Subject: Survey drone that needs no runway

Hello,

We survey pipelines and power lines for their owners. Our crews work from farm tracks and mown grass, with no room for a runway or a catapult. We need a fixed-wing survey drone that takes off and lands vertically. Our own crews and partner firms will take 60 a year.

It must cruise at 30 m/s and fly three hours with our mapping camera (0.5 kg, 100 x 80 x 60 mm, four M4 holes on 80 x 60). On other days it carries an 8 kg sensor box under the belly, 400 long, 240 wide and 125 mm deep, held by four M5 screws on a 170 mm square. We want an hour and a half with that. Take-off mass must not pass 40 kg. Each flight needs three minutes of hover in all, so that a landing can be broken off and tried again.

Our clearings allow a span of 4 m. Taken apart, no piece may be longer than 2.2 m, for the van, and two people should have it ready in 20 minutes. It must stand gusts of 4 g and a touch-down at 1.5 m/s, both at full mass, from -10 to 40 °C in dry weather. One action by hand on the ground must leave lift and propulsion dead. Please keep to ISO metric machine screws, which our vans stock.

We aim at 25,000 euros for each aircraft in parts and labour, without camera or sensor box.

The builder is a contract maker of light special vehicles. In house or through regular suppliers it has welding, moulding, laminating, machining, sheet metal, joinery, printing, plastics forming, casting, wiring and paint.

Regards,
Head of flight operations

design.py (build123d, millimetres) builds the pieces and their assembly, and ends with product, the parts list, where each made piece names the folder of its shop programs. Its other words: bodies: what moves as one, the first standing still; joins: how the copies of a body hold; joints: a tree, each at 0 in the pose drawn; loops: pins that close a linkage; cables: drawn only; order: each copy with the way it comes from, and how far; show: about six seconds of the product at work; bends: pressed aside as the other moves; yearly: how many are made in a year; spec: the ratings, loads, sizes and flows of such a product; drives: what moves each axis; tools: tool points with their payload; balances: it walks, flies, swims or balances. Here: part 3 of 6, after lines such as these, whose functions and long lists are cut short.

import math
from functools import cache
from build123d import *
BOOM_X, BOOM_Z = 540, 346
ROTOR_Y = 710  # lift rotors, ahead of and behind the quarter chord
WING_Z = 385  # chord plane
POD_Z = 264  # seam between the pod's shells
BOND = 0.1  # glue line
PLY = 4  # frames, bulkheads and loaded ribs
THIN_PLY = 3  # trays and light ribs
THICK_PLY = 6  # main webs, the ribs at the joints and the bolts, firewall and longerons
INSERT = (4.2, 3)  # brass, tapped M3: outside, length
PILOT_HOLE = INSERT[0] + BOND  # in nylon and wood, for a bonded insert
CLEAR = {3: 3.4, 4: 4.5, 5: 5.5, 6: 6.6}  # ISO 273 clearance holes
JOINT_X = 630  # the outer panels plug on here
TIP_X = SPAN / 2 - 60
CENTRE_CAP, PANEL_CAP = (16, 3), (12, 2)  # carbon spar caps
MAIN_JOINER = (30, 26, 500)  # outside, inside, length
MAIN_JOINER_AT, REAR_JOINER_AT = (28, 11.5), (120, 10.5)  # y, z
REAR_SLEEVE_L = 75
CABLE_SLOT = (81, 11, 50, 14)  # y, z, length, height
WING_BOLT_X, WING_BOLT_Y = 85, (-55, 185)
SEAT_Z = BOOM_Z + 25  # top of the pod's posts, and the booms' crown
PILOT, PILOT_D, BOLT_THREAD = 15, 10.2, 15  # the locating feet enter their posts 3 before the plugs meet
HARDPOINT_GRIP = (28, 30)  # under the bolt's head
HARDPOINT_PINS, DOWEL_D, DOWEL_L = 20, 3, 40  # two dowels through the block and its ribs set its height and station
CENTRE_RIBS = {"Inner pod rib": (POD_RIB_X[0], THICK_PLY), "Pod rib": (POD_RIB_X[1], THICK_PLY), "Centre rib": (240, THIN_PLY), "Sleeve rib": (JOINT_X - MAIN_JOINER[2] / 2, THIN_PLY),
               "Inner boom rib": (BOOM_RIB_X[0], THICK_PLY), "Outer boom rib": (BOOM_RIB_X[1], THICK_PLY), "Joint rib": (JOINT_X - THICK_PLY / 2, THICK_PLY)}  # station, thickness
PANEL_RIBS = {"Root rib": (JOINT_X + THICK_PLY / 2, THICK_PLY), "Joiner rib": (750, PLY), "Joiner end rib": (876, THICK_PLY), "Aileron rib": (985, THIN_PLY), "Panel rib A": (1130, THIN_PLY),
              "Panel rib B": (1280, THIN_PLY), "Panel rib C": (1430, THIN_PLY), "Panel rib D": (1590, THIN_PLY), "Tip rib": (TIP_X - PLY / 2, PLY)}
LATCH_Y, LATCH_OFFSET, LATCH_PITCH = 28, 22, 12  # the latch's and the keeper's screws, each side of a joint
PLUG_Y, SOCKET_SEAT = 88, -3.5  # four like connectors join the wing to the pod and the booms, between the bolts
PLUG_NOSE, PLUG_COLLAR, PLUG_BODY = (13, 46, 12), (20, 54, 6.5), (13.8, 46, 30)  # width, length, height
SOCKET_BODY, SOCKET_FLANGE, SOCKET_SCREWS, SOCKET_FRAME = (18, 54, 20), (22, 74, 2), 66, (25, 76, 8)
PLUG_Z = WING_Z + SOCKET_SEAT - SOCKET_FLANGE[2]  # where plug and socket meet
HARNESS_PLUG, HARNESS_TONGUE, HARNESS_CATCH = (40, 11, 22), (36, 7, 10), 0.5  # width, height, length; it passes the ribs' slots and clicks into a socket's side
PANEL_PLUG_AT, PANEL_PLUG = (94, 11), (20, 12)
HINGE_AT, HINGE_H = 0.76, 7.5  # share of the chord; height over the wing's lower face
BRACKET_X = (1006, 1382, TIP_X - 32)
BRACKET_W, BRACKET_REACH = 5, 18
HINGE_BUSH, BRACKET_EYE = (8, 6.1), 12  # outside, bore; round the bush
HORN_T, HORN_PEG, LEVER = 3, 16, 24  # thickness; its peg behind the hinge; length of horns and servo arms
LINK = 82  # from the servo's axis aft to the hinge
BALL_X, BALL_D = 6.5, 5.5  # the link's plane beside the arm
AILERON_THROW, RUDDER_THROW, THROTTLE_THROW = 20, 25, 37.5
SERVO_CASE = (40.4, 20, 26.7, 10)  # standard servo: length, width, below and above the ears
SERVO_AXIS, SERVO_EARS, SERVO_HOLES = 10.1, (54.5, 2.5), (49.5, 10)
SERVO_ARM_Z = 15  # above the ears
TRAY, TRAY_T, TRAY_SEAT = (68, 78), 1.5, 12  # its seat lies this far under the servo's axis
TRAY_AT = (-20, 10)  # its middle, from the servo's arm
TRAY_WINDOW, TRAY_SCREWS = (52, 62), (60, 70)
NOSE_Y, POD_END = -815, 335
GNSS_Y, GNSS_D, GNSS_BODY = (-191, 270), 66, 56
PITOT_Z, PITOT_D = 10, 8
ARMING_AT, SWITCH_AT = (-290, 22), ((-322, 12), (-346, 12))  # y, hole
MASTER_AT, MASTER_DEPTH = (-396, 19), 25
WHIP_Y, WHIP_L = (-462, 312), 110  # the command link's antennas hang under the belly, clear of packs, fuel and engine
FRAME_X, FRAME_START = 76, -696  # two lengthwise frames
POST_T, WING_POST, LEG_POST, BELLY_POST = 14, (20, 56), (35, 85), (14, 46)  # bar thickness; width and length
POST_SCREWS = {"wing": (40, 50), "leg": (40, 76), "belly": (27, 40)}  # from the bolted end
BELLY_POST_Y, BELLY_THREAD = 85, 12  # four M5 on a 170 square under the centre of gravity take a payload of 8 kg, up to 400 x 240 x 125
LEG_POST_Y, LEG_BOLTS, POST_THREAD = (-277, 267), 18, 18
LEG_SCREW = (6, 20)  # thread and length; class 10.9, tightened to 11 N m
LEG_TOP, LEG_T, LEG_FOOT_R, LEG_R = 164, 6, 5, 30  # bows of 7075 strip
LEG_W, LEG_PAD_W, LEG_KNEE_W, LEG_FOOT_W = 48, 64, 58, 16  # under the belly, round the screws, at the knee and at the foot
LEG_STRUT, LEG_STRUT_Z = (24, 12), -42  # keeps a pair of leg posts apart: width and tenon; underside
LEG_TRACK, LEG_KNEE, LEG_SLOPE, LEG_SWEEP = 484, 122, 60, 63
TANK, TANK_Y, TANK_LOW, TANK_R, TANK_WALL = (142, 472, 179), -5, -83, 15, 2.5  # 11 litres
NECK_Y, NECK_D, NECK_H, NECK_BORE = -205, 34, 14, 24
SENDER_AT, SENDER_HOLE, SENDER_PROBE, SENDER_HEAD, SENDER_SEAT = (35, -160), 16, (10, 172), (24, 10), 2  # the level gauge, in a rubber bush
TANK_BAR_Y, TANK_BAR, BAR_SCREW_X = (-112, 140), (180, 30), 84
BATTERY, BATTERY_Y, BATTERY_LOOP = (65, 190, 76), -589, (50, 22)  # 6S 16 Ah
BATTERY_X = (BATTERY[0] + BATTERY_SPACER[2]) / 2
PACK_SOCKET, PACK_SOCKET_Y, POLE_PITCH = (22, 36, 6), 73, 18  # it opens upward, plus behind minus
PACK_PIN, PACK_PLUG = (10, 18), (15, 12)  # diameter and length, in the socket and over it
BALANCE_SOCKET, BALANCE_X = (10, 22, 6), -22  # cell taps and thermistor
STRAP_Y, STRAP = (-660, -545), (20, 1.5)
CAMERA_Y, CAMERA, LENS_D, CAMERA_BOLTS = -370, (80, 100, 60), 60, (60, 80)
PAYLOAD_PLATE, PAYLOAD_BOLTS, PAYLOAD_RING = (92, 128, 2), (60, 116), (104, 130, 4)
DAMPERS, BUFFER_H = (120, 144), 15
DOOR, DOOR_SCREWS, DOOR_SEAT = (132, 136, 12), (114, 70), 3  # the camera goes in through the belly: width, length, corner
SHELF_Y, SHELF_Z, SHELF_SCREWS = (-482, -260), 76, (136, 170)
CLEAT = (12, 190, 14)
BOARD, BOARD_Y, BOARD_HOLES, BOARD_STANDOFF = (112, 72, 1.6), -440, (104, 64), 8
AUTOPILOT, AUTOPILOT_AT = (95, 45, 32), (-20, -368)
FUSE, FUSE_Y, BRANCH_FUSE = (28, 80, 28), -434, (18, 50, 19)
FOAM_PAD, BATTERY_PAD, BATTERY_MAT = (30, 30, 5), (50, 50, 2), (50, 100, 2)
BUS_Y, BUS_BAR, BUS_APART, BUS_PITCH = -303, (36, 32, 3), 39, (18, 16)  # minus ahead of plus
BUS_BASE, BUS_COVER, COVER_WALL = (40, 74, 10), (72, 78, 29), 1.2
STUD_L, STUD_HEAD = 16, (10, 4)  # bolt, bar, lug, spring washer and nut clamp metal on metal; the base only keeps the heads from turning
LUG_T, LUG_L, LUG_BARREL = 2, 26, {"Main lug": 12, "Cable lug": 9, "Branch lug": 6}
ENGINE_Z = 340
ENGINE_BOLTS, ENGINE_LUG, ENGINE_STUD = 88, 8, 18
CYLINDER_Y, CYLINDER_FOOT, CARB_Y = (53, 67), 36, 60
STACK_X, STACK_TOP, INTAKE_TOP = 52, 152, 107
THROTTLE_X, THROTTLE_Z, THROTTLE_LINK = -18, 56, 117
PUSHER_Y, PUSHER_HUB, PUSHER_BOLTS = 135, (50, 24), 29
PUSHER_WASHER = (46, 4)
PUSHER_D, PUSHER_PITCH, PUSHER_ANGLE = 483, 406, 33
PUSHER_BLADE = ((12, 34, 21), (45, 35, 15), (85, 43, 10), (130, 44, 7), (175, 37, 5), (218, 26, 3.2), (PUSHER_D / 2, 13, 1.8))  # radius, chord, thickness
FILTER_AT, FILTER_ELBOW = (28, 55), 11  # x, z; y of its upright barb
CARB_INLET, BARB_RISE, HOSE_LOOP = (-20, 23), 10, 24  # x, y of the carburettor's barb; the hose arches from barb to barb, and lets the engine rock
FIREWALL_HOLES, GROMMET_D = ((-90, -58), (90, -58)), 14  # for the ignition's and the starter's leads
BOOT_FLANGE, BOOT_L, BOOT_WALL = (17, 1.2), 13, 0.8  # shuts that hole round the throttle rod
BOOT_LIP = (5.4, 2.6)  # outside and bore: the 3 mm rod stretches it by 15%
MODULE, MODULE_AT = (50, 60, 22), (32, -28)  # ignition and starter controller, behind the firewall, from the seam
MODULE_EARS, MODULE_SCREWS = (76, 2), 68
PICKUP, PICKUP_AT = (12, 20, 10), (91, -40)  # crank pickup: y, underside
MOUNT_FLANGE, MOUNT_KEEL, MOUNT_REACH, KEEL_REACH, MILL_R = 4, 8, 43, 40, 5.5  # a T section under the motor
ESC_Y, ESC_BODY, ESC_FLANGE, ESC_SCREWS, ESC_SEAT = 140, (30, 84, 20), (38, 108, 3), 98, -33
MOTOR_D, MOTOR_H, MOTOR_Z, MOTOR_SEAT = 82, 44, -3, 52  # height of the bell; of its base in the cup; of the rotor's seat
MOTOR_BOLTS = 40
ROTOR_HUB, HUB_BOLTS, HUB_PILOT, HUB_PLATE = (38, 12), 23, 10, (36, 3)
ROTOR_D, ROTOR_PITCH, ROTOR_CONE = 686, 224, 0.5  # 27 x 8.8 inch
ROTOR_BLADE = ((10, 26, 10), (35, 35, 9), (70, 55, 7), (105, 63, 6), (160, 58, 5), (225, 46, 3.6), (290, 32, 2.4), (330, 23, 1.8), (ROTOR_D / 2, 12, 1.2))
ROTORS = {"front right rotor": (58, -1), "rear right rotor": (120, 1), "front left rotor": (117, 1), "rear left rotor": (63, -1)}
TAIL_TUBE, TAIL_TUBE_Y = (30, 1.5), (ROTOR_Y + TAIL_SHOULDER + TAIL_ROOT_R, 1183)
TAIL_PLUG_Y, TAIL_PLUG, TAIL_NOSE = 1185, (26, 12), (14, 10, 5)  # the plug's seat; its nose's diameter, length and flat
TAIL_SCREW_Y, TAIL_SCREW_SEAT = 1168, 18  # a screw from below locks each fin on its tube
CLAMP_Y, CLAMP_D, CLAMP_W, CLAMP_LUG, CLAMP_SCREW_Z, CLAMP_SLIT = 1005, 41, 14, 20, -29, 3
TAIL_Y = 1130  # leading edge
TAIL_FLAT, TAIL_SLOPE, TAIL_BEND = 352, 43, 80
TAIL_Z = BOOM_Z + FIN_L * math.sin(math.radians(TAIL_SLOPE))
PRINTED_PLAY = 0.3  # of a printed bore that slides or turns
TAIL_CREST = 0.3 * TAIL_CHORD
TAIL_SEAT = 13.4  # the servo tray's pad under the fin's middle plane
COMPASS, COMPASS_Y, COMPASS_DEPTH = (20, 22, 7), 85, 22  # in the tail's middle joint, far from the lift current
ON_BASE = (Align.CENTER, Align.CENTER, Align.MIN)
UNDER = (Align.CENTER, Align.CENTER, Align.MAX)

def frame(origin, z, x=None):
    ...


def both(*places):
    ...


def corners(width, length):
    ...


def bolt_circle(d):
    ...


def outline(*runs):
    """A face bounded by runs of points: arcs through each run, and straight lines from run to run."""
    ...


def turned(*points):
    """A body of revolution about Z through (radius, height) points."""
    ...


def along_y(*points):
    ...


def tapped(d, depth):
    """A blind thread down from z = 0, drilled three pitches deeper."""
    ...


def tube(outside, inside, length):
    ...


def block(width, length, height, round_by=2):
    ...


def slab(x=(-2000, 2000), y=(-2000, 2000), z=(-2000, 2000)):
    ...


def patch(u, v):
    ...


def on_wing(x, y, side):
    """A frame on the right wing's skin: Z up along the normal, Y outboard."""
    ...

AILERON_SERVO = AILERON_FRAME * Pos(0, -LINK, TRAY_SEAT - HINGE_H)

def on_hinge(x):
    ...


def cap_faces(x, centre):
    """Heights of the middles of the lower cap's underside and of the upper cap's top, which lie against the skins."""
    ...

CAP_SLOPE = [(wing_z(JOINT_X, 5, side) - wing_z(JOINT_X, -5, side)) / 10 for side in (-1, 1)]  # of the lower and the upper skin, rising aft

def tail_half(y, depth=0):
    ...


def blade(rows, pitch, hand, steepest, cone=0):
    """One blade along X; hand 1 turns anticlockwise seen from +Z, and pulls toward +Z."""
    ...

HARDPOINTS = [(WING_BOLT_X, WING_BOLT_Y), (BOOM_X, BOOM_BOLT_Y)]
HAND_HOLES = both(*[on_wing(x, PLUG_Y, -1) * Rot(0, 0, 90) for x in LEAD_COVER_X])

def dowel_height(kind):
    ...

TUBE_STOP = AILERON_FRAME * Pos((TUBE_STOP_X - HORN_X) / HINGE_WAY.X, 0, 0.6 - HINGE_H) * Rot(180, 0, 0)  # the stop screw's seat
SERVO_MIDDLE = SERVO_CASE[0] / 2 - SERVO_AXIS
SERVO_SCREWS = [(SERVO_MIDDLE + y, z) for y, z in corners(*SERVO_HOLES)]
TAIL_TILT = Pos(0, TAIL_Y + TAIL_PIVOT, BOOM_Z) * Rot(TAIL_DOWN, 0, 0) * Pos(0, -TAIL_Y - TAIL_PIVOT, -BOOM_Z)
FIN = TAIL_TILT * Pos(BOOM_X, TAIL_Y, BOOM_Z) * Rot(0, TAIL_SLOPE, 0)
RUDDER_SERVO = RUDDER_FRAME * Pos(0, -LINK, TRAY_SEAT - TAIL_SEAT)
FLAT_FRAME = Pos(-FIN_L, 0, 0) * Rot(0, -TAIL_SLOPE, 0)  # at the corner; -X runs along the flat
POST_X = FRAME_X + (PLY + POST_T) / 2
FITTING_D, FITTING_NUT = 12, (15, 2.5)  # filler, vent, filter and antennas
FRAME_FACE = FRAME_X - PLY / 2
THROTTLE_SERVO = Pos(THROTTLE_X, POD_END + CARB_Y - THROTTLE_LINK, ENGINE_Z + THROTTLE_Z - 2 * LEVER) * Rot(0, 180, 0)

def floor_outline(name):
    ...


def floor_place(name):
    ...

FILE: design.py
def make_payload_floor():
    with BuildPart() as piece:
        with BuildSketch():
            add(floor_outline("Payload floor"))
            RectangleRounded(PAYLOAD_PLATE[0] + 4, PAYLOAD_PLATE[1] + 4, 10, mode=Mode.SUBTRACT)
            with Locations(*corners(*DAMPERS), *corners(*DOOR_SCREWS)):
                Circle(CLEAR[4] / 2, mode=Mode.SUBTRACT)
        extrude(amount=THIN_PLY)
    return piece.part


def make_throttle_shelf():
    seat = (floor_place("Throttle shelf").inverse() * THROTTLE_SERVO * Pos(*TRAY_AT)).position
    with BuildPart() as piece:
        with BuildSketch():
            add(floor_outline("Throttle shelf"))
            with Locations((seat.X, seat.Y)):
                RectangleRounded(*TRAY_WINDOW, 3, mode=Mode.SUBTRACT)
                with Locations(*corners(*TRAY_SCREWS)):
                    Circle(CLEAR[3] / 2, mode=Mode.SUBTRACT)
            with GridLocations(108, 0, 2, 1):
                SlotOverall(56, 20, rotation=90, mode=Mode.SUBTRACT)
        extrude(amount=THIN_PLY)
    return piece.part


def make_tank_bar():
    with BuildPart() as piece:
        with BuildSketch():
            RectangleRounded(*TANK_BAR, 1)
            with GridLocations(2 * BAR_SCREW_X, 0, 2, 1):
                Circle(CLEAR[3] / 2, mode=Mode.SUBTRACT)
        extrude(amount=THIN_PLY)
    return piece.part


def make_bar_cleat():
    with BuildPart() as piece:
        Box(CLEAT[0], TANK_BAR[1], CLEAT[2], align=UNDER)
        Hole(PILOT_HOLE / 2)
    return piece.part


def make_leg_strut():
    with BuildPart() as piece:
        with BuildSketch():
            Rectangle(2 * (FRAME_FACE - BOND), LEG_STRUT[0])
            Rectangle(2 * FRAME_X + PLY - 2 * BOND, LEG_STRUT[1])
        extrude(amount=THICK_PLY)
    return piece.part


def make_shelf_cleat():
    with BuildPart() as piece:
        Box(*CLEAT, align=UNDER)
        with GridLocations(0, SHELF_SCREWS[1], 1, 2):
            Hole(PILOT_HOLE / 2)
    return piece.part


SHELF_MIDDLE = sum(SHELF_Y) / 2


def make_avionics_shelf():
    with BuildPart() as piece:
        with BuildSketch():
            RectangleRounded(2 * FRAME_FACE - 1, SHELF_Y[1] - SHELF_Y[0], 4)
            with Locations(*corners(*SHELF_SCREWS), *[(x, y + BOARD_Y - SHELF_MIDDLE) for x, y in corners(*BOARD_HOLES)]):
                Circle(CLEAR[3] / 2, mode=Mode.SUBTRACT)
            with Locations((0, BOARD_Y - SHELF_MIDDLE)):
                RectangleRounded(76, 44, 12, mode=Mode.SUBTRACT)
        extrude(amount=THIN_PLY)
    return piece.part


def post(size, screws, bolts, d, thread_l, seat=None):
    """Bonded and screwed to a frame; its bolted end lies at z = 0, and may have a seat for a hardpoint's foot."""
    with BuildPart() as piece:
        Box(POST_T, *size, align=UNDER)
        if seat:
            add(seat, mode=Mode.SUBTRACT)
        with Locations(*[(0, y, -PILOT if seat else 0) for y in bolts]):
            add(tapped(d, thread_l), mode=Mode.SUBTRACT)
        with Locations(*[(0, 0, -down) for down in screws]):
            Cylinder(2, POST_T, rotation=(0, 90, 0), mode=Mode.SUBTRACT)
    return piece.part


LEAD_IN = 0.8
SEAT_SECTION = ((0, 0), (PILOT_D / 2 + LEAD_IN, 0), (PILOT_D / 2, -LEAD_IN), (PILOT_D / 2, -PILOT), (0, -PILOT))  # one half


def make_wing_post():
    """The front right one: its bore places the wing."""
    return post(WING_POST, POST_SCREWS["wing"], (0,), 6, BOLT_THREAD, turned(*SEAT_SECTION))


def make_slotted_wing_post():
    """The front left one: its slot runs spanwise, and only sets the wing square."""
    with BuildPart() as slot:
        with BuildSketch(Plane.YZ):
            add(outline(*[[p] for p in SEAT_SECTION]))
            mirror(about=Plane.YZ)
        extrude(amount=POST_T, both=True)
    return post(WING_POST, POST_SCREWS["wing"], (0,), 6, BOLT_THREAD, slot.part)


REAR_POST, REAR_POST_SCREWS = (WING_POST[0], WING_POST[1] - PILOT), [down - PILOT for down in POST_SCREWS["wing"]]


def make_rear_wing_post():
    """The foot stands on its flat top, wherever it falls."""
    return post(REAR_POST, REAR_POST_SCREWS, (0,), 6, BOLT_THREAD)


def make_leg_post():
    return post(LEG_POST, POST_SCREWS["leg"], (-LEG_BOLTS / 2, LEG_BOLTS / 2), LEG_SCREW[0], POST_THREAD)


def make_belly_post():
    return post(BELLY_POST, POST_SCREWS["belly"], (0,), 5, BELLY_THREAD)


# ================================================================ legs
LEG_ANGLE = math.radians(LEG_SLOPE)
LEG_TURN = (LEG_R + LEG_T / 2) * math.tan(LEG_ANGLE / 2)  # from a bend's end to its corner, on the middle of the strip
LEG_ANKLE = LEG_KNEE + (LEG_TOP - LEG_T) / math.tan(LEG_ANGLE)
LEG_SHIN = (LEG_TOP - LEG_T) / math.sin(LEG_ANGLE) - 2 * LEG_TURN


# Half the level part of a bow, from its middle to the knee: station and width.
LEG_ROWS = ((0, LEG_W), (POST_X - 30, LEG_W), (POST_X - POST_T / 2, LEG_PAD_W), (POST_X + POST_T / 2, LEG_PAD_W), (LEG_KNEE - LEG_TURN - 1, LEG_KNEE_W), (LEG_KNEE - LEG_TURN, LEG_KNEE_W))


def make_leg_bow():
    """Two legs in one strip, swept toward +Y; its top lies at z = 0."""
    r, knee, ankle, low = LEG_R + LEG_T / 2, LEG_KNEE - LEG_TURN, LEG_ANKLE + LEG_TURN, LEG_T / 2 - LEG_TOP
    slope = Vector(math.cos(LEG_ANGLE), 0, -math.sin(LEG_ANGLE))
    with BuildPart() as piece:
        extrude(outline(*[[(x, way * width / 2)] for way in (-1, 1) for x, width in LEG_ROWS[::-way]]), amount=-LEG_T)
        revolve(piece.faces().sort_by(Axis.X)[-1], Axis((knee, 0, -LEG_T / 2 - r), (0, 1, 0)), LEG_SLOPE)
        with BuildSketch(Plane(Vector(LEG_KNEE, 0, -LEG_T / 2) + slope * LEG_TURN, slope, slope.cross(Vector(0, 1, 0)))):
            add(outline([(0, -LEG_KNEE_W / 2)], [(LEG_SHIN, LEG_SWEEP - LEG_FOOT_W / 2)], [(LEG_SHIN, LEG_SWEEP + LEG_FOOT_W / 2)], [(0, LEG_KNEE_W / 2)]))
        extrude(amount=LEG_T / 2, both=True)
        with BuildSketch(Plane.YZ.offset(ankle)):
            with Locations((LEG_SWEEP, low)):
                Rectangle(LEG_FOOT_W, LEG_T)
        revolve(axis=Axis((ankle, 0, low + r), (0, 1, 0)), revolution_arc=LEG_SLOPE)
        with BuildSketch(Plane.XY.offset(low)) as foot:
            add(patch((ankle, LEG_TRACK / 2), (LEG_SWEEP - LEG_FOOT_W / 2, LEG_SWEEP + LEG_FOOT_W / 2)))
            fillet(foot.vertices().group_by(Axis.X)[-1], LEG_FOOT_R)
        extrude(amount=LEG_T / 2, both=True)
        with Locations(*[(POST_X, y, 0) for y in (-LEG_BOLTS / 2, LEG_BOLTS / 2)]):
            Hole(CLEAR[LEG_SCREW[0]] / 2, LEG_T)
        mirror(about=Plane.YZ)
    return piece.part


# ================================================================ tank, payload and power
def tank_body(wall=0):
    with BuildPart() as body:
        with Locations((0, 0, wall)):
            Box(*(size - 2 * wall for size in TANK), align=ON_BASE)
        fillet(body.edges(), TANK_R - wall)
        with Locations((0, NECK_Y - TANK_Y, TANK[2] - 10)):
            Cylinder(NECK_D / 2 - wall, NECK_H + 10 - wall, align=ON_BASE)
        neck = [e for e in body.edges().filter_by(GeomType.CIRCLE) if abs(e.radius - NECK_D / 2 + wall) < 0.01 and abs(e.center().Z - TANK[2] + wall) < 0.01 and e.is_closed]
        fillet(neck, 3 + wall)
    return body.part


def make_fuel_tank():
    with BuildPart() as piece:
        add(tank_body())
        add(tank_body(TANK_WALL), mode=Mode.SUBTRACT)
        with Locations((0, NECK_Y - TANK_Y, TANK[2] + NECK_H)):
            Hole(NECK_BORE / 2, 2 * TANK_WALL)
        with Locations((SENDER_AT[0], SENDER_AT[1] - TANK_Y, TANK[2])):
            Hole(SENDER_HOLE / 2, 2 * TANK_WALL)
    return piece.part


def make_payload_plate():
    """Carries the camera, and is screwed to the ring from below."""
    with BuildPart() as piece:
        with BuildSketch():
            RectangleRounded(*PAYLOAD_PLATE[:2], 8)
            Circle(LENS_D / 2 + 2, mode=Mode.SUBTRACT)
            with Locations(*corners(*PAYLOAD_BOLTS), *corners(*CAMERA_BOLTS)):
                Circle(CLEAR[4] / 2, mode=Mode.SUBTRACT)
        extrude(amount=PAYLOAD_PLATE[2])
    return piece.part

def make_payload_ring():
    """Stands on the four buffers."""
    with BuildPart() as piece:
        with BuildSketch():
            RectangleRounded(*PAYLOAD_RING[:2], 8)
            for x, y in corners(*DAMPERS):
                with Locations(Pos(x, y) * Rot(0, 0, math.degrees(math.atan2(y, x))) * Pos(-12, 0)):
                    SlotCenterToCenter(24, 16)
            RectangleRounded(CAMERA[0] + 4, CAMERA[1] + 4, 8, mode=Mode.SUBTRACT)
            for spots, d in ((DAMPERS, CLEAR[4]), (PAYLOAD_BOLTS, 4)):
                with Locations(*corners(*spots)):
                    Circle(d / 2, mode=Mode.SUBTRACT)
        extrude(amount=PAYLOAD_RING[2])
    return piece.part


def bus_stud(pole, side, aft):
    """pole: -1 or 1; side: -1 left, 1 right; aft: -1 the bar's front row, 1 its rear one."""
    return side * BUS_PITCH[0] / 2, (pole * BUS_APART + aft * BUS_PITCH[1]) / 2


BUS_STUDS = {"Main lug": [bus_stud(-1, -1, -1), bus_stud(1, 1, 1)], "Branch lug": [bus_stud(-1, 1, -1), bus_stud(1, -1, 1)],
             "Cable lug": [bus_stud(pole, side, -pole) for pole in (-1, 1) for side in (-1, 1)]}
ALL_STUDS = sum(BUS_STUDS.values(), [])


def make_bus_base():
    rise = BUS_COVER[2] - COVER_WALL - BUS_BASE[2]
    with BuildPart() as piece:
        add(block(*BUS_BASE, 3))
        with Locations((0, 0, BUS_BASE[2])):
            Box(BUS_BASE[0], 3, rise, align=ON_BASE)  # barrier between the poles
            Cylinder(3.3, rise, align=ON_BASE)
            Cylinder(PILOT_HOLE / 2, rise, align=ON_BASE, mode=Mode.SUBTRACT)
            with GridLocations(0, BUS_APART, 1, 2):
                Hole(PILOT_HOLE / 2, BUS_BASE[2])
        with BuildSketch(Plane.XY.offset(BUS_BASE[2])):  # pockets for the studs' heads
            with Locations(*ALL_STUDS):
                RegularPolygon((STUD_HEAD[0] + PRINTED_PLAY) / 2, 6, major_radius=False)
        extrude(amount=-STUD_HEAD[1] - PRINTED_PLAY, mode=Mode.SUBTRACT)
    return piece.part


def make_bus_bar():
    with BuildPart() as piece:
        with BuildSketch():
            RectangleRounded(*BUS_BAR[:2], 3)
            with GridLocations(*BUS_PITCH, 2, 2):
                Circle(CLEAR[6] / 2, mode=Mode.SUBTRACT)
            Circle(CLEAR[3] / 2, mode=Mode.SUBTRACT)
        extrude(amount=BUS_BAR[2])
    return piece.part


def make_bus_cover():
    """A hood over the bars and their lugs, notched for the leads."""
    width, length, height = BUS_COVER
    with BuildPart() as piece:
        add(block(*BUS_COVER, 3))
        add(block(width - 2 * COVER_WALL, length - 2 * COVER_WALL, height - COVER_WALL, 2), mode=Mode.SUBTRACT)
        for name, studs in BUS_STUDS.items():
            with Locations(*[(math.copysign(width / 2, x), y) for x, y in studs]):
                Box(4 * COVER_WALL, LUG_BARREL[name] + 1, BUS_BASE[2] + BUS_BAR[2] + LUG_BARREL[name] + 0.5, align=ON_BASE, mode=Mode.SUBTRACT)
        Hole(CLEAR[3] / 2)
    return piece.part


def make_power_board():
    with BuildPart() as piece:
        with BuildSketch():
            Rectangle(*BOARD[:2])
            with Locations(*corners(*BOARD_HOLES)):
                Circle(1.6, mode=Mode.SUBTRACT)
        extrude(amount=BOARD[2])
    return piece.part


def make_pusher_washer():
    with BuildPart() as piece:
        with BuildSketch():
            Circle(PUSHER_WASHER[0] / 2)
            Circle(HUB_PILOT / 2 + 0.25, mode=Mode.SUBTRACT)
            with Locations(*bolt_circle(PUSHER_BOLTS)):
                Circle(CLEAR[5] / 2, mode=Mode.SUBTRACT)
        extrude(amount=PUSHER_WASHER[1])
    return piece.part


# ================================================================ bought: fasteners
def screw(d, length, head, key):
    """head: its outline as (radius, height) points; key: across the socket's flats."""
    with BuildPart() as piece:
        add(turned((0, -length), (0.38 * d, -length), (d / 2, 0.12 * d - length), (d / 2, 0), *head, (0, head[-1][1])))
        with BuildSketch(Plane.XY.offset(head[-1][1])):
            RegularPolygon(key / 2, 6, major_radius=False)
        extrude(amount=-0.55 * head[-1][1], mode=Mode.SUBTRACT)
    return piece.part


def make_cap_screw(d, length):
    r, key = {3: (2.75, 2.5), 4: (3.5, 3), 5: (4.25, 4), 6: (5, 5)}[d]
    return screw(d, length, ((r, 0), (r, 0.9 * d), (r - 0.1 * d, d)), key)


def make_button_screw(d, length):
    r, key = {3: (2.85, 2), 4: (3.8, 2.5), 5: (4.75, 3), 6: (5.25, 4)}[d]
    return screw(d, length, ((r, 0), (r, 0.08 * d), (0.85 * r, 0.27 * d), (0.45 * r, 0.55 * d)), key)


def make_sunk_screw(length):
    """M4; its top lies at z = 0."""
    with BuildPart() as piece:
        add(turned((0, -length), (1.5, -length), (2, 0.5 - length), (2, -2.48), (4.48, 0), (0, 0)))
        with BuildSketch():
            RegularPolygon(1.25, 6, major_radius=False)
        extrude(amount=-1.5, mode=Mode.SUBTRACT)
    return piece.part


def make_set_screw(length):
    """M3; its top lies at z = 0."""
    with BuildPart() as piece:
        add(turned((0, -length), (1, -length), (1.5, 0.5 - length), (1.5, 0), (0, 0)))
        with BuildSketch():
            RegularPolygon(0.75, 6, major_radius=False)
        extrude(amount=-2, mode=Mode.SUBTRACT)
    return piece.part


def make_insert():
    return tube(INSERT[0], 3, INSERT[1])


def make_thumb_screw():
    return turned((0, -20), (2, -20), (2.5, -19.5), (2.5, 0), (5, 0), (5, 7.5), (10, 7.5), (10, 11), (9.5, 11.5), (0, 11.5))


def hexagon(across, height, bore):
    with BuildPart() as piece:
        with BuildSketch():
            RegularPolygon(across / 2, 6, major_radius=False)
            Circle(bore / 2, mode=Mode.SUBTRACT)
        extrude(amount=height)
    return piece.part


def make_lock_nut(d):
    across, body, height = {4: (7, 3.2, 5), 6: (10, 5.2, 7)}[d]
    with BuildPart() as piece:
        add(hexagon(across, body, d))
        add(tube(0.92 * across, d, height))
    return piece.part


def make_bus_screw():
    with BuildPart() as piece:
        add(turned((0, -STUD_L), (2.3, -STUD_L), (3, 0.7 - STUD_L), (3, 0), (0, 0)))
        with BuildSketch():
            RegularPolygon(STUD_HEAD[0] / 2, 6, major_radius=False)
        extrude(amount=STUD_HEAD[1])
    return piece.part


def make_bus_nut():
    """M6; its conical washer is drawn pressed flat"""
    with BuildPart() as piece:
        add(tube(14, 6.4, 1.5))
        with Locations((0, 0, 1.5)):
            add(hexagon(10, 5.2, 6))
    return piece.part


def make_dowel_pin(d, length):
    return turned((0, 0), (0.4 * d, 0), (d / 2, 0.1 * d), (d / 2, length - 0.1 * d), (0.4 * d, length), (0, length))


def make_hinge_bush():
    """0.05 tight in its bracket's reamed eye."""
    return tube(HINGE_BUSH[0] + 0.05, HINGE_BUSH[1], BRACKET_W)


def make_grommet(leads):
    """A plug with a hole for each lead; Y is down. Free, it is 15 across; it is drawn as the firewall squeezes it on its leads"""
    r = GROMMET_D / 2
    with BuildPart() as piece:
        add(turned((0, -THICK_PLY), (r, -THICK_PLY), (r, 0), (r + 2, 0), (r + 2, 1), (r + 1, 2), (0, 2)))
        for out, up, d in leads:
            with Locations((out, -up)):
                Hole(d / 2)
    return piece.part


def make_rod_boot():
    """Its flange lies on z = 0. The rod slides in its lip, and its folds follow the rod's rise."""
    (flange, thick), r, (lip, bore) = BOOT_FLANGE, GROMMET_D / 2, (d / 2 for d in BOOT_LIP)
    folds = ((r, thick), (r, 3), (5, 4.5), (6.5, 6), (4, 7.5), (5.5, 9), (lip, BOOT_L - 2))
    return turned((r - BOOT_WALL, 0), (flange / 2, 0), (flange / 2, thick), *folds, (lip, BOOT_L), (bore, BOOT_L), (bore, BOOT_L - 2), *[(x - BOOT_WALL, z) for x, z in folds[::-1]])


def make_nut_plate():
    return turned((2, 0), (6, 0), (6, -1), (3.5, -1), (3.5, -6), (2, -6))


def make_mount_nut():
    return turned((3, 0), (8, 0), (8, 1.5), (5, 1.5), (5, 9), (3, 9))


def make_payload_buffer():
    """Waisted silicone mount, 15 x 15 M4: a stud below, a tapped hole on top. Four carry the camera at 23 Hz."""
    return turned((0, -10), (1.5, -10), (2, -9.5), (2, 0), (7.5, 0), (7.5, 1), (3, 3), (3, BUFFER_H - 7), (7.5, BUFFER_H - 5), (7.5, BUFFER_H), (2, BUFFER_H), (2, BUFFER_H - 4), (0, BUFFER_H - 4))


def make_engine_buffer():
    """Rubber mount, 20 x 15 M6, with two studs."""
    end = ((0, -ENGINE_STUD), (2.5, -ENGINE_STUD), (3, 0.5 - ENGINE_STUD), (3, 0), (10, 0))
    return turned(*end, *[(r, BUFFER_H - z) for r, z in end[::-1]])


def make_latch():
    """A low draw latch, shut; its bail reaches along +Y over the keeper's hook."""
    reach = 2 * LATCH_OFFSET - 11
    with BuildPart() as piece:
        add(slab((-7, 7), (-14, 18), (0, 1)))
        for way in (-1, 1):
            add(slab((6 * way, 7 * way), (-4, 18), (0, 7)))
        add(slab((-7, 7), (-14, 18), (7, 8)))
        with BuildSketch(Plane.XY.offset(3.6)):
            with Locations((0, (reach + 4) / 2)):
                RectangleRounded(17.6, reach, 3)
                RectangleRounded(13.6, reach - 4, 1, mode=Mode.SUBTRACT)
            add(patch((-6, 6), (0, 6)), mode=Mode.SUBTRACT)
        extrude(amount=2)
        with GridLocations(0, LATCH_PITCH, 1, 2):
            Cylinder(1.6, 1, align=ON_BASE, mode=Mode.SUBTRACT)
            with Locations((0, 0, 1)):
                Cylinder(3.8, 8, align=ON_BASE, mode=Mode.SUBTRACT)
    return piece.part


def make_keeper():
    with BuildPart() as piece:
        add([slab((-7, 7), (-14, 11), (0, 1)), slab((-5, 5), (-14, -11), (0, 8)), slab((-5, 5), (-14, -9.8), (5.8, 8))])
        with GridLocations(0, LATCH_PITCH, 1, 2):
            Cylinder(1.6, 2, mode=Mode.SUBTRACT)
    return piece.part


# ================================================================ bought: lift drives
def make_motor_base():
    with BuildPart() as piece:
        add(turned((7, 0), (35, 0), (35, 8), (14, 8), (14, 37), (10.5, 37), (10.5, 32), (9, 32), (9, 9), (10.5, 9), (10.5, 4), (7, 4)))
        with Locations(*bolt_circle(MOTOR_BOLTS)):
            Cylinder(2, 8, align=ON_BASE, mode=Mode.SUBTRACT)
        with PolarLocations(24, 4):
            Cylinder(7, 8, align=ON_BASE, mode=Mode.SUBTRACT)
    return piece.part


def make_motor_stator():
    with BuildPart() as piece:
        with BuildSketch(Plane.XY.offset(11)):
            Circle(22)
            with PolarLocations(28.5, 24):
                Rectangle(15, 4.8)
            Circle(14, mode=Mode.SUBTRACT)
        extrude(amount=25)
    return piece.part


def make_motor_bearing():
    return tube(21, 12, 5)


def make_motor_bell():
    r = MOTOR_D / 2
    with BuildPart() as piece:
        add(turned((0, 2), (5.98, 2), (5.98, 38), (15, 38), (15, 40), (r - 2, 40), (r - 2, 9), (r, 9), (r, MOTOR_H - 2), (r - 2, MOTOR_H), (17, MOTOR_H), (17, MOTOR_SEAT),
                   (HUB_PILOT / 2 - 0.03, MOTOR_SEAT), (HUB_PILOT / 2 - 0.03, MOTOR_SEAT + 8), (0, MOTOR_SEAT + 8)))
        with BuildSketch(Plane.XY.offset(MOTOR_H)):
            with PolarLocations(28.5, 6):
                SlotOverall(20, 13, rotation=90)
        extrude(amount=-4, mode=Mode.SUBTRACT)
        with Locations(*[(x, y, MOTOR_SEAT) for x, y in bolt_circle(HUB_BOLTS)]):
            Hole(2, 12)
    return piece.part


def make_motor_magnets():
    with BuildPart() as piece:
        with BuildSketch(Plane.XY.offset(11)):
            Circle(MOTOR_D / 2 - 2)
            Circle(36.6, mode=Mode.SUBTRACT)
            with PolarLocations(36.6, 28):
                Rectangle(3.4, 1.4, mode=Mode.SUBTRACT)
        extrude(amount=25)
    return piece.part


def propeller(rows, pitch, hand, steepest, cone, hub, bolts, hole):
    one = blade(rows, pitch, hand, steepest, cone).moved(Pos(0, 0, hub[1] / 2))
    with BuildPart() as piece:
        Cylinder(hub[0] / 2, hub[1], align=ON_BASE)
        add([one, one.rotate(Axis.Z, 180)])
        Cylinder(HUB_PILOT / 2, 3 * hub[1], mode=Mode.SUBTRACT)
        with Locations(*bolt_circle(bolts)):
            Cylinder(hole / 2, 3 * hub[1], mode=Mode.SUBTRACT)
    return piece.part


def make_anticlockwise_rotor():
    return propeller(ROTOR_BLADE, ROTOR_PITCH, 1, 18, ROTOR_CONE, ROTOR_HUB, HUB_BOLTS, 4.2)


def make_clockwise_rotor():
    return propeller(ROTOR_BLADE, ROTOR_PITCH, -1, 18, ROTOR_CONE, ROTOR_HUB, HUB_BOLTS, 4.2)


def make_motor_controller():
    with BuildPart() as piece:
        add(block(*ESC_BODY))
        with Locations((0, 0, -ESC_FLANGE[2])):
            add(block(*ESC_FLANGE, 4))
            with GridLocations(5, 0, 7, 1):
                Box(1.5, ESC_BODY[1], 4, align=UNDER)
            with GridLocations(0, ESC_SCREWS, 1, 2):
                Cylinder(1.6, 8, mode=Mode.SUBTRACT)
    return piece.part


# ================================================================ bought: engine, its crankshaft along Y
def make_crankcase():
    half = ENGINE_BOLTS / 2
    with BuildPart() as piece:
        add(along_y((0, BUFFER_H), (28, BUFFER_H), (28, 92), (18, 100), (18, 120), (6.05, 120), (6.05, 40), (0, 40)))
        add(slab((-half, half), (BUFFER_H, BUFFER_H + 5), (-12, 12)))
        for way, y in zip((-1, 1), CYLINDER_Y):
            add(slab((way * (half - 6), way * (half + 6)), (BUFFER_H, BUFFER_H + 5), (-half, half)))
            with Locations(Pos(0, y, 0) * Rot(0, 90 * way, 0)):
                add(turned((0, 15), (22, 15), (22, CYLINDER_FOOT), (0, CYLINDER_FOOT)))
        add(slab((-15, 15), (CARB_Y - 15, CARB_Y + 15), (15, 32)))
        add(slab((-7, 7), (PICKUP_AT[0] - PICKUP[1] / 2, PICKUP_AT[0]), (PICKUP_AT[1] + PICKUP[2], -20)))  # seat for the pickup
        with Locations(*[Pos(x, BUFFER_H, z) * Rot(-90, 0, 0) for x, z in corners(ENGINE_BOLTS, ENGINE_BOLTS)]):
            Cylinder(7, ENGINE_LUG, align=ON_BASE)
            Cylinder(CLEAR[6] / 2, ENGINE_LUG, align=ON_BASE, mode=Mode.SUBTRACT)
    return piece.part


def make_engine_cylinder():
    """The right one, about the carburettor's axis, with its exhaust stub and its plug's cap."""
    fins = [point for k in range(9) for point in ((20, 42 + 5 * k), (28, 42 + 5 * k), (28, 43.5 + 5 * k), (20, 43.5 + 5 * k))]
    with BuildPart() as piece:
        with Locations(Pos(0, CYLINDER_Y[1] - CARB_Y, 0) * Rot(0, 90, 0)):
            add(turned((0, CYLINDER_FOOT), (20, CYLINDER_FOOT), *fins, (20, 90), (9, 94), (9, 110), (0, 110)))
        add(slab((STACK_X - 9, STACK_X + 9), (-12, 12), (10, 30)))
    return piece.part


def make_carburettor():
    with BuildPart() as piece:
        add(slab((-15, 15), (-15, 15), (32, 72)))
        add(turned((0, 72), (17, 72), (26, 78), (26, 82), (23, 82), (23, INTAKE_TOP - 5), (26, INTAKE_TOP - 5), (26, INTAKE_TOP), (20, INTAKE_TOP), (12, INTAKE_TOP - 9), (0, INTAKE_TOP - 9)))
        barb = Vector(CARB_INLET[0], CARB_INLET[1] - CARB_Y, FILTER_AT[1])
        pipe = Vector(0, 0, FILTER_AT[1]) - barb
        with Locations(frame(barb, pipe)):  # fuel inlet
            Cylinder(2.5, pipe.length, align=ON_BASE)
        with Locations(barb):
            Cylinder(4, 8)
            Cylinder(2.5, BARB_RISE, align=ON_BASE)
        with Locations((0, 0, THROTTLE_Z)):
            Cylinder(2.55, 30, rotation=(0, 90, 0), mode=Mode.SUBTRACT)
    return piece.part


def make_air_filter():
    return turned((23, 82), (27, 82), (27, INTAKE_TOP - 5), (23, INTAKE_TOP - 5))


def make_silencer():
    return turned((0, 30), (14, 30), (17, 33), (17, 84), (14, 90), (9, 94), (9, STACK_TOP), (8, STACK_TOP), (8, 86), (0, 86))


def make_starter_stator():
    with BuildPart() as piece:
        with BuildSketch(Plane.XZ.offset(-102)):
            Circle(24)
            with PolarLocations(28, 12):
                Rectangle(11, 8)
            Circle(18, mode=Mode.SUBTRACT)
        extrude(amount=-16)
    return piece.part


def make_crankshaft():
    """With the starter-generator's rotor, whose rim carries the timing magnet, and the propeller's hub."""
    with BuildPart() as piece:
        add(along_y((0, 41), (6, 41), (6, 121), (35, 121), (35, 103), (38, 103), (38, 124), (24, 126), (24, PUSHER_Y), (HUB_PILOT / 2 - 0.03, PUSHER_Y), (HUB_PILOT / 2 - 0.03, PUSHER_Y + 27), (0, PUSHER_Y + 27)))
        with Locations(*[Pos(x, PUSHER_Y, z) * Rot(-90, 0, 0) for x, z in bolt_circle(PUSHER_BOLTS)]):
            Hole(2.5, 13)
    return piece.part


def lever(hub):
    """An arm about X that hangs along -Z, tapped M3 for a ball stud."""
    with BuildPart() as piece:
        with BuildSketch(Plane.YZ):
            Circle(hub)
            with Locations((0, -LEVER / 2)):
                SlotCenterToCenter(LEVER, 8, rotation=90)
            with Locations((0, -LEVER)):
                Circle(1.5, mode=Mode.SUBTRACT)
        extrude(amount=HORN_T / 2, both=True)
    return piece.part


def make_throttle_lever():
    with BuildPart() as piece:
        add(lever(5))
        Cylinder(2.5, 34, rotation=(0, 90, 0), align=ON_BASE)
    return piece.part


def make_pusher_propeller():
    return propeller(PUSHER_BLADE, PUSHER_PITCH, 1, 30, 0, PUSHER_HUB, PUSHER_BOLTS, 5.2)


def make_fuel_filter():
    """A flange at z = 0, a straight barb at one end and an elbow at the other; Y is down"""
    r = FITTING_D / 2
    with BuildPart() as piece:
        add(turned((1.25, -20), (2.5, -20), (2.5, -12), (r, -12), (r, 0), (r + 2, 0), (r + 2, 3), (4, 3), (4, FILTER_ELBOW + 4), (0, FILTER_ELBOW + 4), (0, FILTER_ELBOW + 2), (1.25, FILTER_ELBOW + 2)))
        with Locations(Pos(0, 0, FILTER_ELBOW) * Rot(90, 0, 0)):
            with Locations((0, 0, 2)):
                Cylinder(2.5, BARB_RISE - 2, align=ON_BASE)
            Cylinder(1, BARB_RISE, align=ON_BASE, mode=Mode.SUBTRACT)
    return piece.part


def bulkhead_fitting(*mouth):
    """A flange under z = 0, a thread and a barb above it"""
    r = FITTING_D / 2
    return turned(*mouth, (r + 2, -3), (r + 2, 0), (r, 0), (r, 12), (2.5, 12), (2.5, 20), (1, 20))


def make_filler_valve():
    return bulkhead_fitting((1, -8), (4.5, -8), (4.5, -3))


def make_vent_nipple():
    return bulkhead_fitting((1, -20), (2, -20), (2, -3))


def make_engine_module():
    """The case of the ignition or of the starter controller"""
    with BuildPart() as piece:
        add([block(*MODULE, 4), block(MODULE[0] / 2, *MODULE_EARS, 4)])
        with GridLocations(0, MODULE_SCREWS, 1, 2):
            Cylinder(1.6, 8, mode=Mode.SUBTRACT)
    return piece.part


def make_tank_stopper():
    """Drawn as tightened: its rubber, 5 thick, is squeezed 0.7 by the neck"""
    with BuildPart() as piece:
        add(turned((0, -10), (NECK_BORE / 2 - 1, -10), (NECK_BORE / 2 + 0.7, -6), (NECK_BORE / 2 + 0.7, 0), (15, 0), (15, 3), (10, 5), (10, 15), (0, 15)))
        for turn, offset in ((180, 0), (90, 6), (-90, 6)):  # feed, fill and vent
            with Locations(Rot(0, 0, turn) * Pos(0, -offset, 10)):
                Cylinder(2.5, 18 - offset, rotation=(90, 0, 0), align=ON_BASE)
                Cylinder(1, 18, rotation=(90, 0, 0), align=ON_BASE, mode=Mode.SUBTRACT)
                with Locations((0, 0, 1.5)):
                    Cylinder(1.25, 22, align=UNDER, mode=Mode.SUBTRACT)
    return piece.part


def make_sender_bush():
    """Drawn as fitted: its rubber, 3.5 thick, is squeezed 0.5 by the tank's wall"""
    r, bore = SENDER_HOLE / 2, SENDER_PROBE[0] / 2
    return turned((bore, -8), (r - 1, -8), (r + 0.5, -5), (r + 0.5, 0), (r + 3, 0), (r + 3, SENDER_SEAT), (bore, SENDER_SEAT))


def make_fuel_sender():
    """Its head stands on z = 0"""
    (probe, length), (head, height) = SENDER_PROBE, SENDER_HEAD
    return turned((0, -length), (probe / 2 - 1, -length), (probe / 2, 1 - length), (probe / 2, 0), (head / 2, 0), (head / 2, height - 1), (head / 2 - 1, height), (0, height))


# ================================================================ bought: servos and links
def make_servo():
    """Ears on z = 0, the output along Z, the longer end toward +Y."""
    length, width, below, above = SERVO_CASE
    with BuildPart() as piece:
        with Locations((0, SERVO_MIDDLE, -below)):
            add(block(width, length, below + above, 1))
        with Locations((0, SERVO_MIDDLE, 0)):
            add(block(width, *SERVO_EARS, 1.5))
        with Locations(*[(x, y, 0) for y, x in SERVO_SCREWS]):
            Cylinder(1.6, 6, mode=Mode.SUBTRACT)
        with Locations((0, 0, above)):
            Cylinder(6.5, 1.6, align=ON_BASE)
            Cylinder(3, 8, mode=Mode.SUBTRACT)
    return piece.part


def make_servo_arm():
    """The splined output with its aluminium arm: the output along Z, the arm along +Y."""
    with BuildPart() as piece:
        with Locations(frame((0, 0, 0), (0, -1, 0), (0, 0, 1))):
            add(lever(5))
        add(turned((0, SERVO_CASE[3] - 3.8 - SERVO_ARM_Z), (2.95, SERVO_CASE[3] - 3.8 - SERVO_ARM_Z), (2.95, -3.2), (4.5, -3.2), (4.5, 0), (2.7, 0), (2.7, 3), (0, 3)))
    return piece.part


def make_ball_stud():
    """The ball at the origin, its M3 stud toward -Z."""
    face = BALL_X - HORN_T / 2
    with BuildPart() as piece:
        Sphere(BALL_D / 2)
        add(turned((0, -face - HORN_T), (1.5, -face - HORN_T), (1.5, -face), (2.8, -face), (2.8, 1.5 - face), (1.3, 1.5 - face), (1.3, 0), (0, 0)))
    return piece.part


def make_ball_socket():
    """Round the ball at the origin, its tapped shank along +Y."""
    with BuildPart() as piece:
        Cylinder(4.2, 4)
        with Locations((0, 3, 0)):
            Cylinder(2.6, 15, rotation=(-90, 0, 0), align=ON_BASE)
        with Locations((0, 6, 0)):
            Cylinder(1.5, 12, rotation=(-90, 0, 0), align=ON_BASE, mode=Mode.SUBTRACT)
        Sphere(BALL_D / 2 + 0.04, mode=Mode.SUBTRACT)
    return piece.part


def make_rod(length):
    return turned((0, 0), (1.5, 0), (1.5, -length), (0, -length))


# ================================================================ bought: electrics
def make_lift_battery():
    with BuildPart() as piece:
        Box(*BATTERY, align=ON_BASE)
        with Locations((0, PACK_SOCKET_Y, BATTERY[2])):
            add(block(*PACK_SOCKET))
            with Locations((BALANCE_X, 0)):
                add(block(*BALANCE_SOCKET, 1))
            with Locations((0, 0, PACK_SOCKET[2])), GridLocations(0, POLE_PITCH, 1, 2):
                Cylinder(PACK_PIN[0] / 2, PACK_PIN[1] + 1, align=UNDER, mode=Mode.SUBTRACT)
        with BuildSketch(Plane.XZ):  # lifting loop, at the pack's middle
            with Locations((0, BATTERY[2])):
                RectangleRounded(BATTERY_LOOP[0], 2 * BATTERY_LOOP[1], 12)
                RectangleRounded(BATTERY_LOOP[0] - 2 * STRAP[1], 2 * (BATTERY_LOOP[1] - STRAP[1]), 12 - STRAP[1], mode=Mode.SUBTRACT)
        extrude(amount=STRAP[0] / 2, both=True)
    return piece.part


def make_battery_plug():
    (pin, length), (grip, height) = PACK_PIN, PACK_PLUG
    return turned((0, -length), (pin / 2 - 1, -length), (pin / 2, 1 - length), (pin / 2, 0), (grip / 2, 0), (grip / 2, height - 1), (grip / 2 - 1, height), (0, height))


def make_battery_strap():
    width, height = 2 * BATTERY_X + BATTERY[0], BATTERY[2] + BATTERY_MAT[2] + THIN_PLY
    with BuildPart() as piece:
        with BuildSketch(Plane.XZ):
            RectangleRounded(width + 2 * STRAP[1], height + 2 * STRAP[1], STRAP[1])
            Rectangle(width, height, mode=Mode.SUBTRACT)
        extrude(amount=STRAP[0] / 2, both=True)
    return piece.part


def make_autopilot():
    width, length, height = AUTOPILOT
    with BuildPart() as piece:
        add(block(width, length, height / 2, 4))
        add(block(38, 38, height, 3))
        with Locations(*[(x, y, height / 2) for x in (-38, -27, 27, 38) for y in (-12, 0, 12)]):
            Box(5, 9, 8, mode=Mode.SUBTRACT)  # sockets
    return piece.part


def make_gnss_antenna():
    with BuildPart() as piece:
        add(turned((0, -8), (GNSS_BODY / 2, -8), (GNSS_BODY / 2, 0), (GNSS_D / 2, 0), (GNSS_D / 2, 3.5), (0, 3.5)))
        fillet(piece.edges().sort_by(Axis.Z)[-1], 2.5)
    return piece.part


def make_telemetry_antenna():
    """Its flange lies on z = 0, and its thread and socket inside."""
    r = FITTING_D / 2
    return turned((0, -14), (4, -14), (4, -7), (r, -7), (r, 0), (r + 2, 0), (r + 2, 3), (5, 6), (5, 25), (3.5, WHIP_L - 2), (2, WHIP_L), (0, WHIP_L))


def make_pitot_tube():
    r = PITOT_D / 2 - BOND
    return turned((0.8, -16), (2, -16), (2, -9), (r, -9), (r, 2), (5.5, 2), (5.5, 5), (2.5, 9), (2.5, 16), (0.8, 17))


def panel_unit(d, flange, proud, depth):
    return turned((0, -depth), (d / 2, -depth), (d / 2, 0), (flange / 2, 0), (flange / 2, 2), (0.4 * d, 3), (0.4 * d, proud - 1), (0.4 * d - 1, proud), (0, proud))


def make_arming_plug():
    return panel_unit(ARMING_AT[1], 28, 10, 28)


def make_panel_switch():
    return panel_unit(SWITCH_AT[0][1], 16, 5, 20)


def make_master_switch():
    return panel_unit(MASTER_AT[1], 22, 4, MASTER_DEPTH)


def make_current_sensor():
    with BuildPart() as piece:
        Box(28, 16, 28)
        Cylinder(6, 16, rotation=(90, 0, 0), mode=Mode.SUBTRACT)
    return piece.part


def make_main_fuse():
    with BuildPart() as piece:
        with Locations((0, 0, -FUSE[2] / 2)):
            add(block(*FUSE))
    return piece.part


def make_cable_lug(name):
    """Tubular lug M6, its barrel along +Y."""
    r = LUG_BARREL[name] / 2
    with BuildPart() as piece:
        with BuildSketch():
            Circle(6.5)
            add(patch((-r, r), (0, 14)))
            Circle(3.2, mode=Mode.SUBTRACT)
        extrude(amount=LUG_T)
        with Locations((0, 10, r + 0.2)):
            Cylinder(r - 0.05, LUG_L - 10, rotation=(-90, 0, 0), align=ON_BASE)
    return piece.part


def make_camera():
    with BuildPart() as piece:
        add(block(*CAMERA, 6))
        add(turned((0, 0), (LENS_D / 2, 0), (LENS_D / 2, -38), (26, -38), (26, -35), (0, -33)))
        with Locations(*corners(*CAMERA_BOLTS)):
            Cylinder(2, 8, align=ON_BASE, mode=Mode.SUBTRACT)
    return piece.part


def slotted(size, first, last):
    with BuildPart() as piece:
        with BuildSketch(Plane.XY.offset(first)):
            SlotOverall(*size)
        extrude(amount=last - first)
    return piece.part


def plug_nose(grow=0):
    """Round at one end and square at the other, so that it goes in one way only."""
    width, length = (size + 2 * grow for size in PLUG_NOSE[:2])
    with BuildSketch() as plan:
        SlotOverall(length, width, rotation=90)
        with Locations((0, length / 4)):
            RectangleRounded(width, length / 2, 1.5 + grow)
    return plan.sketch


@cache
def make_power_plug():
    """On the pod or a boom; its shrouded nose stands up from z = 0."""
    with BuildPart() as piece:
        extrude(Pos(0, 0, -1) * plug_nose(), amount=PLUG_NOSE[2] + 1)
        chamfer(piece.edges().group_by(Axis.Z)[-1], 1)
        with Locations((0, 0, -PLUG_COLLAR[2])):
            add(block(*PLUG_COLLAR[:2], PLUG_COLLAR[2] - 0.3))
        with BuildSketch(Plane.XY.offset(-PLUG_BODY[2])):
            SlotOverall(PLUG_BODY[1], PLUG_BODY[0], rotation=90)
        extrude(amount=PLUG_BODY[2] - 1)
    return piece.part


def harness_tongue(grow=0):
    """Under z = 0, with a catch on each edge."""
    half, length = HARNESS_TONGUE[0] / 2 + grow, HARNESS_TONGUE[2] + grow
    edge = ((half, 0), (half, 3 + grow - length), (half + HARNESS_CATCH, 3 + grow - HARNESS_CATCH - length), (half, -length))
    with BuildPart() as tongue:
        with BuildSketch(Plane.XZ):
            add(outline(*[[p] for p in edge], *[[(-x, z)] for x, z in edge[::-1]]))
        extrude(amount=HARNESS_TONGUE[1] / 2 + grow, both=True)
    return tongue.part


def make_harness_plug():
    with BuildPart() as piece:
        add(harness_tongue())
        with GridLocations(HARNESS_TONGUE[0] - 3.4, 0, 2, 1):  # the catches stand on springy arms
            Box(1, HARNESS_PLUG[1], HARNESS_TONGUE[2], align=UNDER, mode=Mode.SUBTRACT)
        add(block(*HARNESS_PLUG, 3))
    return piece.part


HARNESS_PORT = frame((-SOCKET_BODY[0] / 2, 0, WING_Z + CABLE_SLOT[1] - PLUG_Z), (-1, 0, 0), (0, 1, 0))  # on the socket


@cache
def make_power_socket():
    """In the wing; its mouth lies at z = 0, and the harness plugs into its side."""
    with BuildPart() as piece:
        add([block(*SOCKET_FLANGE, 3), block(*SOCKET_BODY[:2], SOCKET_BODY[2] + SOCKET_FLANGE[2])])
        extrude(plug_nose(0.3), amount=PLUG_NOSE[2] + 0.3, mode=Mode.SUBTRACT)
        chamfer(piece.faces().sort_by(Axis.Z)[0].inner_wires()[0].edges(), 1)
        with GridLocations(0, SOCKET_SCREWS, 1, 2):
            Cylinder(1.6, 8, mode=Mode.SUBTRACT)
        with Locations(HARNESS_PORT):
            add(harness_tongue(BOND), mode=Mode.SUBTRACT)
    return piece.part


def make_panel_socket():
    with BuildPart() as piece:
        add(slotted(PANEL_PLUG, -14, 0))
        add(slotted([size - 3.6 for size in PANEL_PLUG], -7, 0), mode=Mode.SUBTRACT)
    return piece.part


def make_panel_plug():
    with BuildPart() as piece:
        add(slotted(PANEL_PLUG, 0.1, 12))
        add(slotted([size - 4 for size in PANEL_PLUG], -6, 1))
    return piece.part


def tail_nose(grow=0):
    """Round, with a flat on top."""
    d, length, flat = TAIL_NOSE
    return turned((0, 0.2), (d / 2 + grow, 0.2), (d / 2 + grow, 1 - length - grow), (d / 2 + grow - 1, -length - grow), (0, -length - grow)).cut(slab(y=(-flat - grow, -d)))


def make_tail_socket():
    """Its flange stops on the tail tube's end; the tail screw comes from +Y and clocks it."""
    r, flange = TAIL_TUBE[0] / 2 - TAIL_TUBE[1] - BOND, TAIL_PLUG_Y - TAIL_TUBE_Y[1]
    with BuildPart() as piece:
        add(turned((0, -24), (r, -24), (r, -flange), (TAIL_TUBE[0] / 2, -flange), (TAIL_TUBE[0] / 2, -1), (TAIL_TUBE[0] / 2 - 1, 0), (0, 0)))
        add(tail_nose(0.3), mode=Mode.SUBTRACT)
        with Locations((0, 5, TAIL_SCREW_Y - TAIL_PLUG_Y)):
            Cylinder(2, r, rotation=(-90, 0, 0), align=ON_BASE, mode=Mode.SUBTRACT)
    return piece.part


def make_tail_plug():
    """Stops on a shoulder in the fin, whose key lies in its groove."""
    r, length = TAIL_PLUG[0] / 2 - BOND, TAIL_PLUG[1]
    with BuildPart() as piece:
        add([turned((0, 0.1), (r, 0.1), (r, length), (0, length)), tail_nose()])
        add(slab((-1.6, 1.6), (2.2 - r, -2 * r)), mode=Mode.SUBTRACT)
    return piece.part


# ================================================================ places
def placed(piece, *places):
    return [place * piece for place in places]


WING, POD, ENGINE = Pos(0, 0, WING_Z), Pos(0, 0, POD_Z), Pos(0, POD_END, ENGINE_Z)
BOOM = Pos(BOOM_X, 0, BOOM_Z)
TO_RIGHT, TO_LEFT, TO_FRONT, TO_REAR, TO_FLOOR = Rot(0, 90, 0), Rot(0, -90, 0), Rot(90, 0, 0), Rot(-90, 0, 0), Rot(180, 0, 0)  # where Z then points
SPANWISE = Rot(0, 0, -90)  # Y to the right


def rib_places(name):
    return both(WING * Pos({**CENTRE_RIBS, **PANEL_RIBS}[name][0], 0, 0))


def cap_place(upper):
    half = PANEL_CAP[1] / 2
    root, tip = (Vector(x, 0, cap_faces(x, False)[upper] + (-half if upper else half)) for x in (JOINT_X, TIP_X))
    return WING * frame((root + tip) / 2, (tip - root).cross(Vector(0, 1, CAP_SLOPE[upper])), tip - root)


MAIN_TUBES = both(WING * Pos(JOINT_X - MAIN_JOINER[2] / 2, *MAIN_JOINER_AT) * TO_RIGHT)
REAR_TUBES = both(WING * Pos(JOINT_X - REAR_SLEEVE_L, *REAR_JOINER_AT) * TO_RIGHT)
PANEL_PLUGS = both(WING * frame((JOINT_X, *PANEL_PLUG_AT), (1, 0, 0), (0, 1, 0)))
HARDPOINT_PLACES = [both(*[Pos(x, ys[kind], SEAT_Z - PILOT) for x, ys in HARDPOINTS]) for kind in (0, 1)]  # front, rear: right pod, right boom, left pod, left boom
HARDPOINT_DOWELS = both(*[Pos(x - DOWEL_L / 2, ys[kind] + way * HARDPOINT_PINS / 2, SEAT_Z - PILOT + dowel_height(kind)) * TO_RIGHT for x, ys in HARDPOINTS for kind in (0, 1) for way in (-1, 1)])
WING_PLUGS = [Pos(WING_BOLT_X, PLUG_Y, PLUG_Z) * Rot(0, 0, 180), Pos(-WING_BOLT_X, PLUG_Y, PLUG_Z)]  # each socket's side faces its harness
BOOM_PLUGS = [Pos(BOOM_X, PLUG_Y, PLUG_Z), Pos(-BOOM_X, PLUG_Y, PLUG_Z) * Rot(0, 0, 180)]  # the left one is turned round, so that a boom fits its own side only

SOCKET_FIXINGS = [place * Pos(0, way * SOCKET_SCREWS / 2) * TO_FLOOR for place in WING_PLUGS + BOOM_PLUGS for way in (-1, 1)]
HARNESS_PLUGS = [place * HARNESS_PORT for place in WING_PLUGS + BOOM_PLUGS]
LEAD_COVERS = [WING * place for place in HAND_HOLES]
LEAD_COVER_SCREWS = [place * Pos(x, y, -TRAY_T) * TO_FLOOR for place in LEAD_COVERS for x, y in corners(*TRAY_SCREWS)]
BRACKETS = both(*[WING * on_hinge(x) for x in BRACKET_X])
TUBE_STOPS = both(WING * TUBE_STOP)
WING_BOLTS = [place * Pos(0, 0, grip) for places, grip in zip(HARDPOINT_PLACES, HARDPOINT_GRIP) for place in places]
TAIL_LATCH = TAIL_TILT * Pos(0, TAIL_Y + TAIL_CREST, TAIL_Z + tail_half(TAIL_CREST)) * SPANWISE
LATCHES, KEEPERS = ([*both(WING * on_wing(JOINT_X + way * LATCH_OFFSET, LATCH_Y, 1)), TAIL_LATCH * Pos(0, way * LATCH_OFFSET, 0)] for way in (-1, 1))
LATCH_SCREWS, TAIL_LATCH_SCREWS = ([place * Pos(0, way * LATCH_PITCH / 2, 1) for place in places for way in (-1, 1)] for places in (LATCHES[:2] + KEEPERS[:2], LATCHES[2:] + KEEPERS[2:]))

NACELLES = both(BOOM * Pos(0, -ROTOR_Y, 0), BOOM * Pos(0, ROTOR_Y, 0) * Rot(0, 0, 180))  # in the order of ROTORS
MOTORS = [place * Pos(0, 0, MOTOR_Z) for place in NACELLES]
BELLS = [Pos(place.position) * Rot(0, 0, angle) for place, (angle, _) in zip(MOTORS, ROTORS.values())]
HUBS = {hand: [bell * Pos(0, 0, MOTOR_SEAT) for bell, (_, turns) in zip(BELLS, ROTORS.values()) if turns == hand] for hand in (1, -1)}
MOTOR_SCREWS = [motor * Pos(x, y, -MOUNT_FLANGE) * TO_FLOOR for motor in MOTORS for x, y in bolt_circle(MOTOR_BOLTS)]
HUB_SCREWS = [bell * Pos(x, y, MOTOR_SEAT + ROTOR_HUB[1] + HUB_PLATE[1]) for bell in BELLS for x, y in bolt_circle(HUB_BOLTS)]
CONTROLLERS = [place * Pos(0, ESC_Y, ESC_SEAT) for place in NACELLES]
CONTROLLER_SCREWS = [place * Pos(0, way * ESC_SCREWS / 2, -ESC_FLANGE[2]) * TO_FLOOR for place in CONTROLLERS for way in (-1, 1)]
TAIL_PLUGS = both(BOOM * Pos(0, TAIL_PLUG_Y, 0) * TO_REAR)
TAIL_SCREWS = both(BOOM * Pos(0, TAIL_SCREW_Y, -TAIL_SCREW_SEAT) * TO_FLOOR)
COMPASSES = both(FIN * FLAT_FRAME * Pos(COMPASS_DEPTH - (TAIL_FLAT + COMPASS[0]) / 2, COMPASS_Y, -COMPASS[2] / 2))
CLAMPS = [Pos(way * BOOM_X, CLAMP_Y + CLAMP_W / 2, BOOM_Z) * Rot(0, 0, 90 - 90 * way) * TO_FRONT * Pos(0, 0, -CLAMP_W / 2) for way in (1, -1)]
THUMB_SCREWS = [place * Pos(CLAMP_LUG / 2, CLAMP_SCREW_Z, CLAMP_W / 2) * TO_RIGHT for place in CLAMPS]
CLAMP_SCREWS = [place * Pos(0, CLAMP_D / 2, CLAMP_W / 2) * TO_REAR for place in CLAMPS]

# The five servo linkages: the servo's frame, whether it is the left one, the far ball from the near one (aft, up), and the throw.
CONTROLS = {"right aileron": (WING * AILERON_SERVO, False, (LINK, HINGE_H - TRAY_SEAT), AILERON_THROW),
            "left aileron": (WING * AILERON_SERVO, True, (LINK, HINGE_H - TRAY_SEAT), AILERON_THROW),
            "right ruddervator": (FIN * RUDDER_SERVO, False, (LINK, TAIL_SEAT - TRAY_SEAT), RUDDER_THROW),
            "left ruddervator": (FIN * RUDDER_SERVO, True, (LINK, TAIL_SEAT - TRAY_SEAT), RUDDER_THROW),
            "throttle": (THROTTLE_SERVO, False, (THROTTLE_LINK, 0), THROTTLE_THROW)}
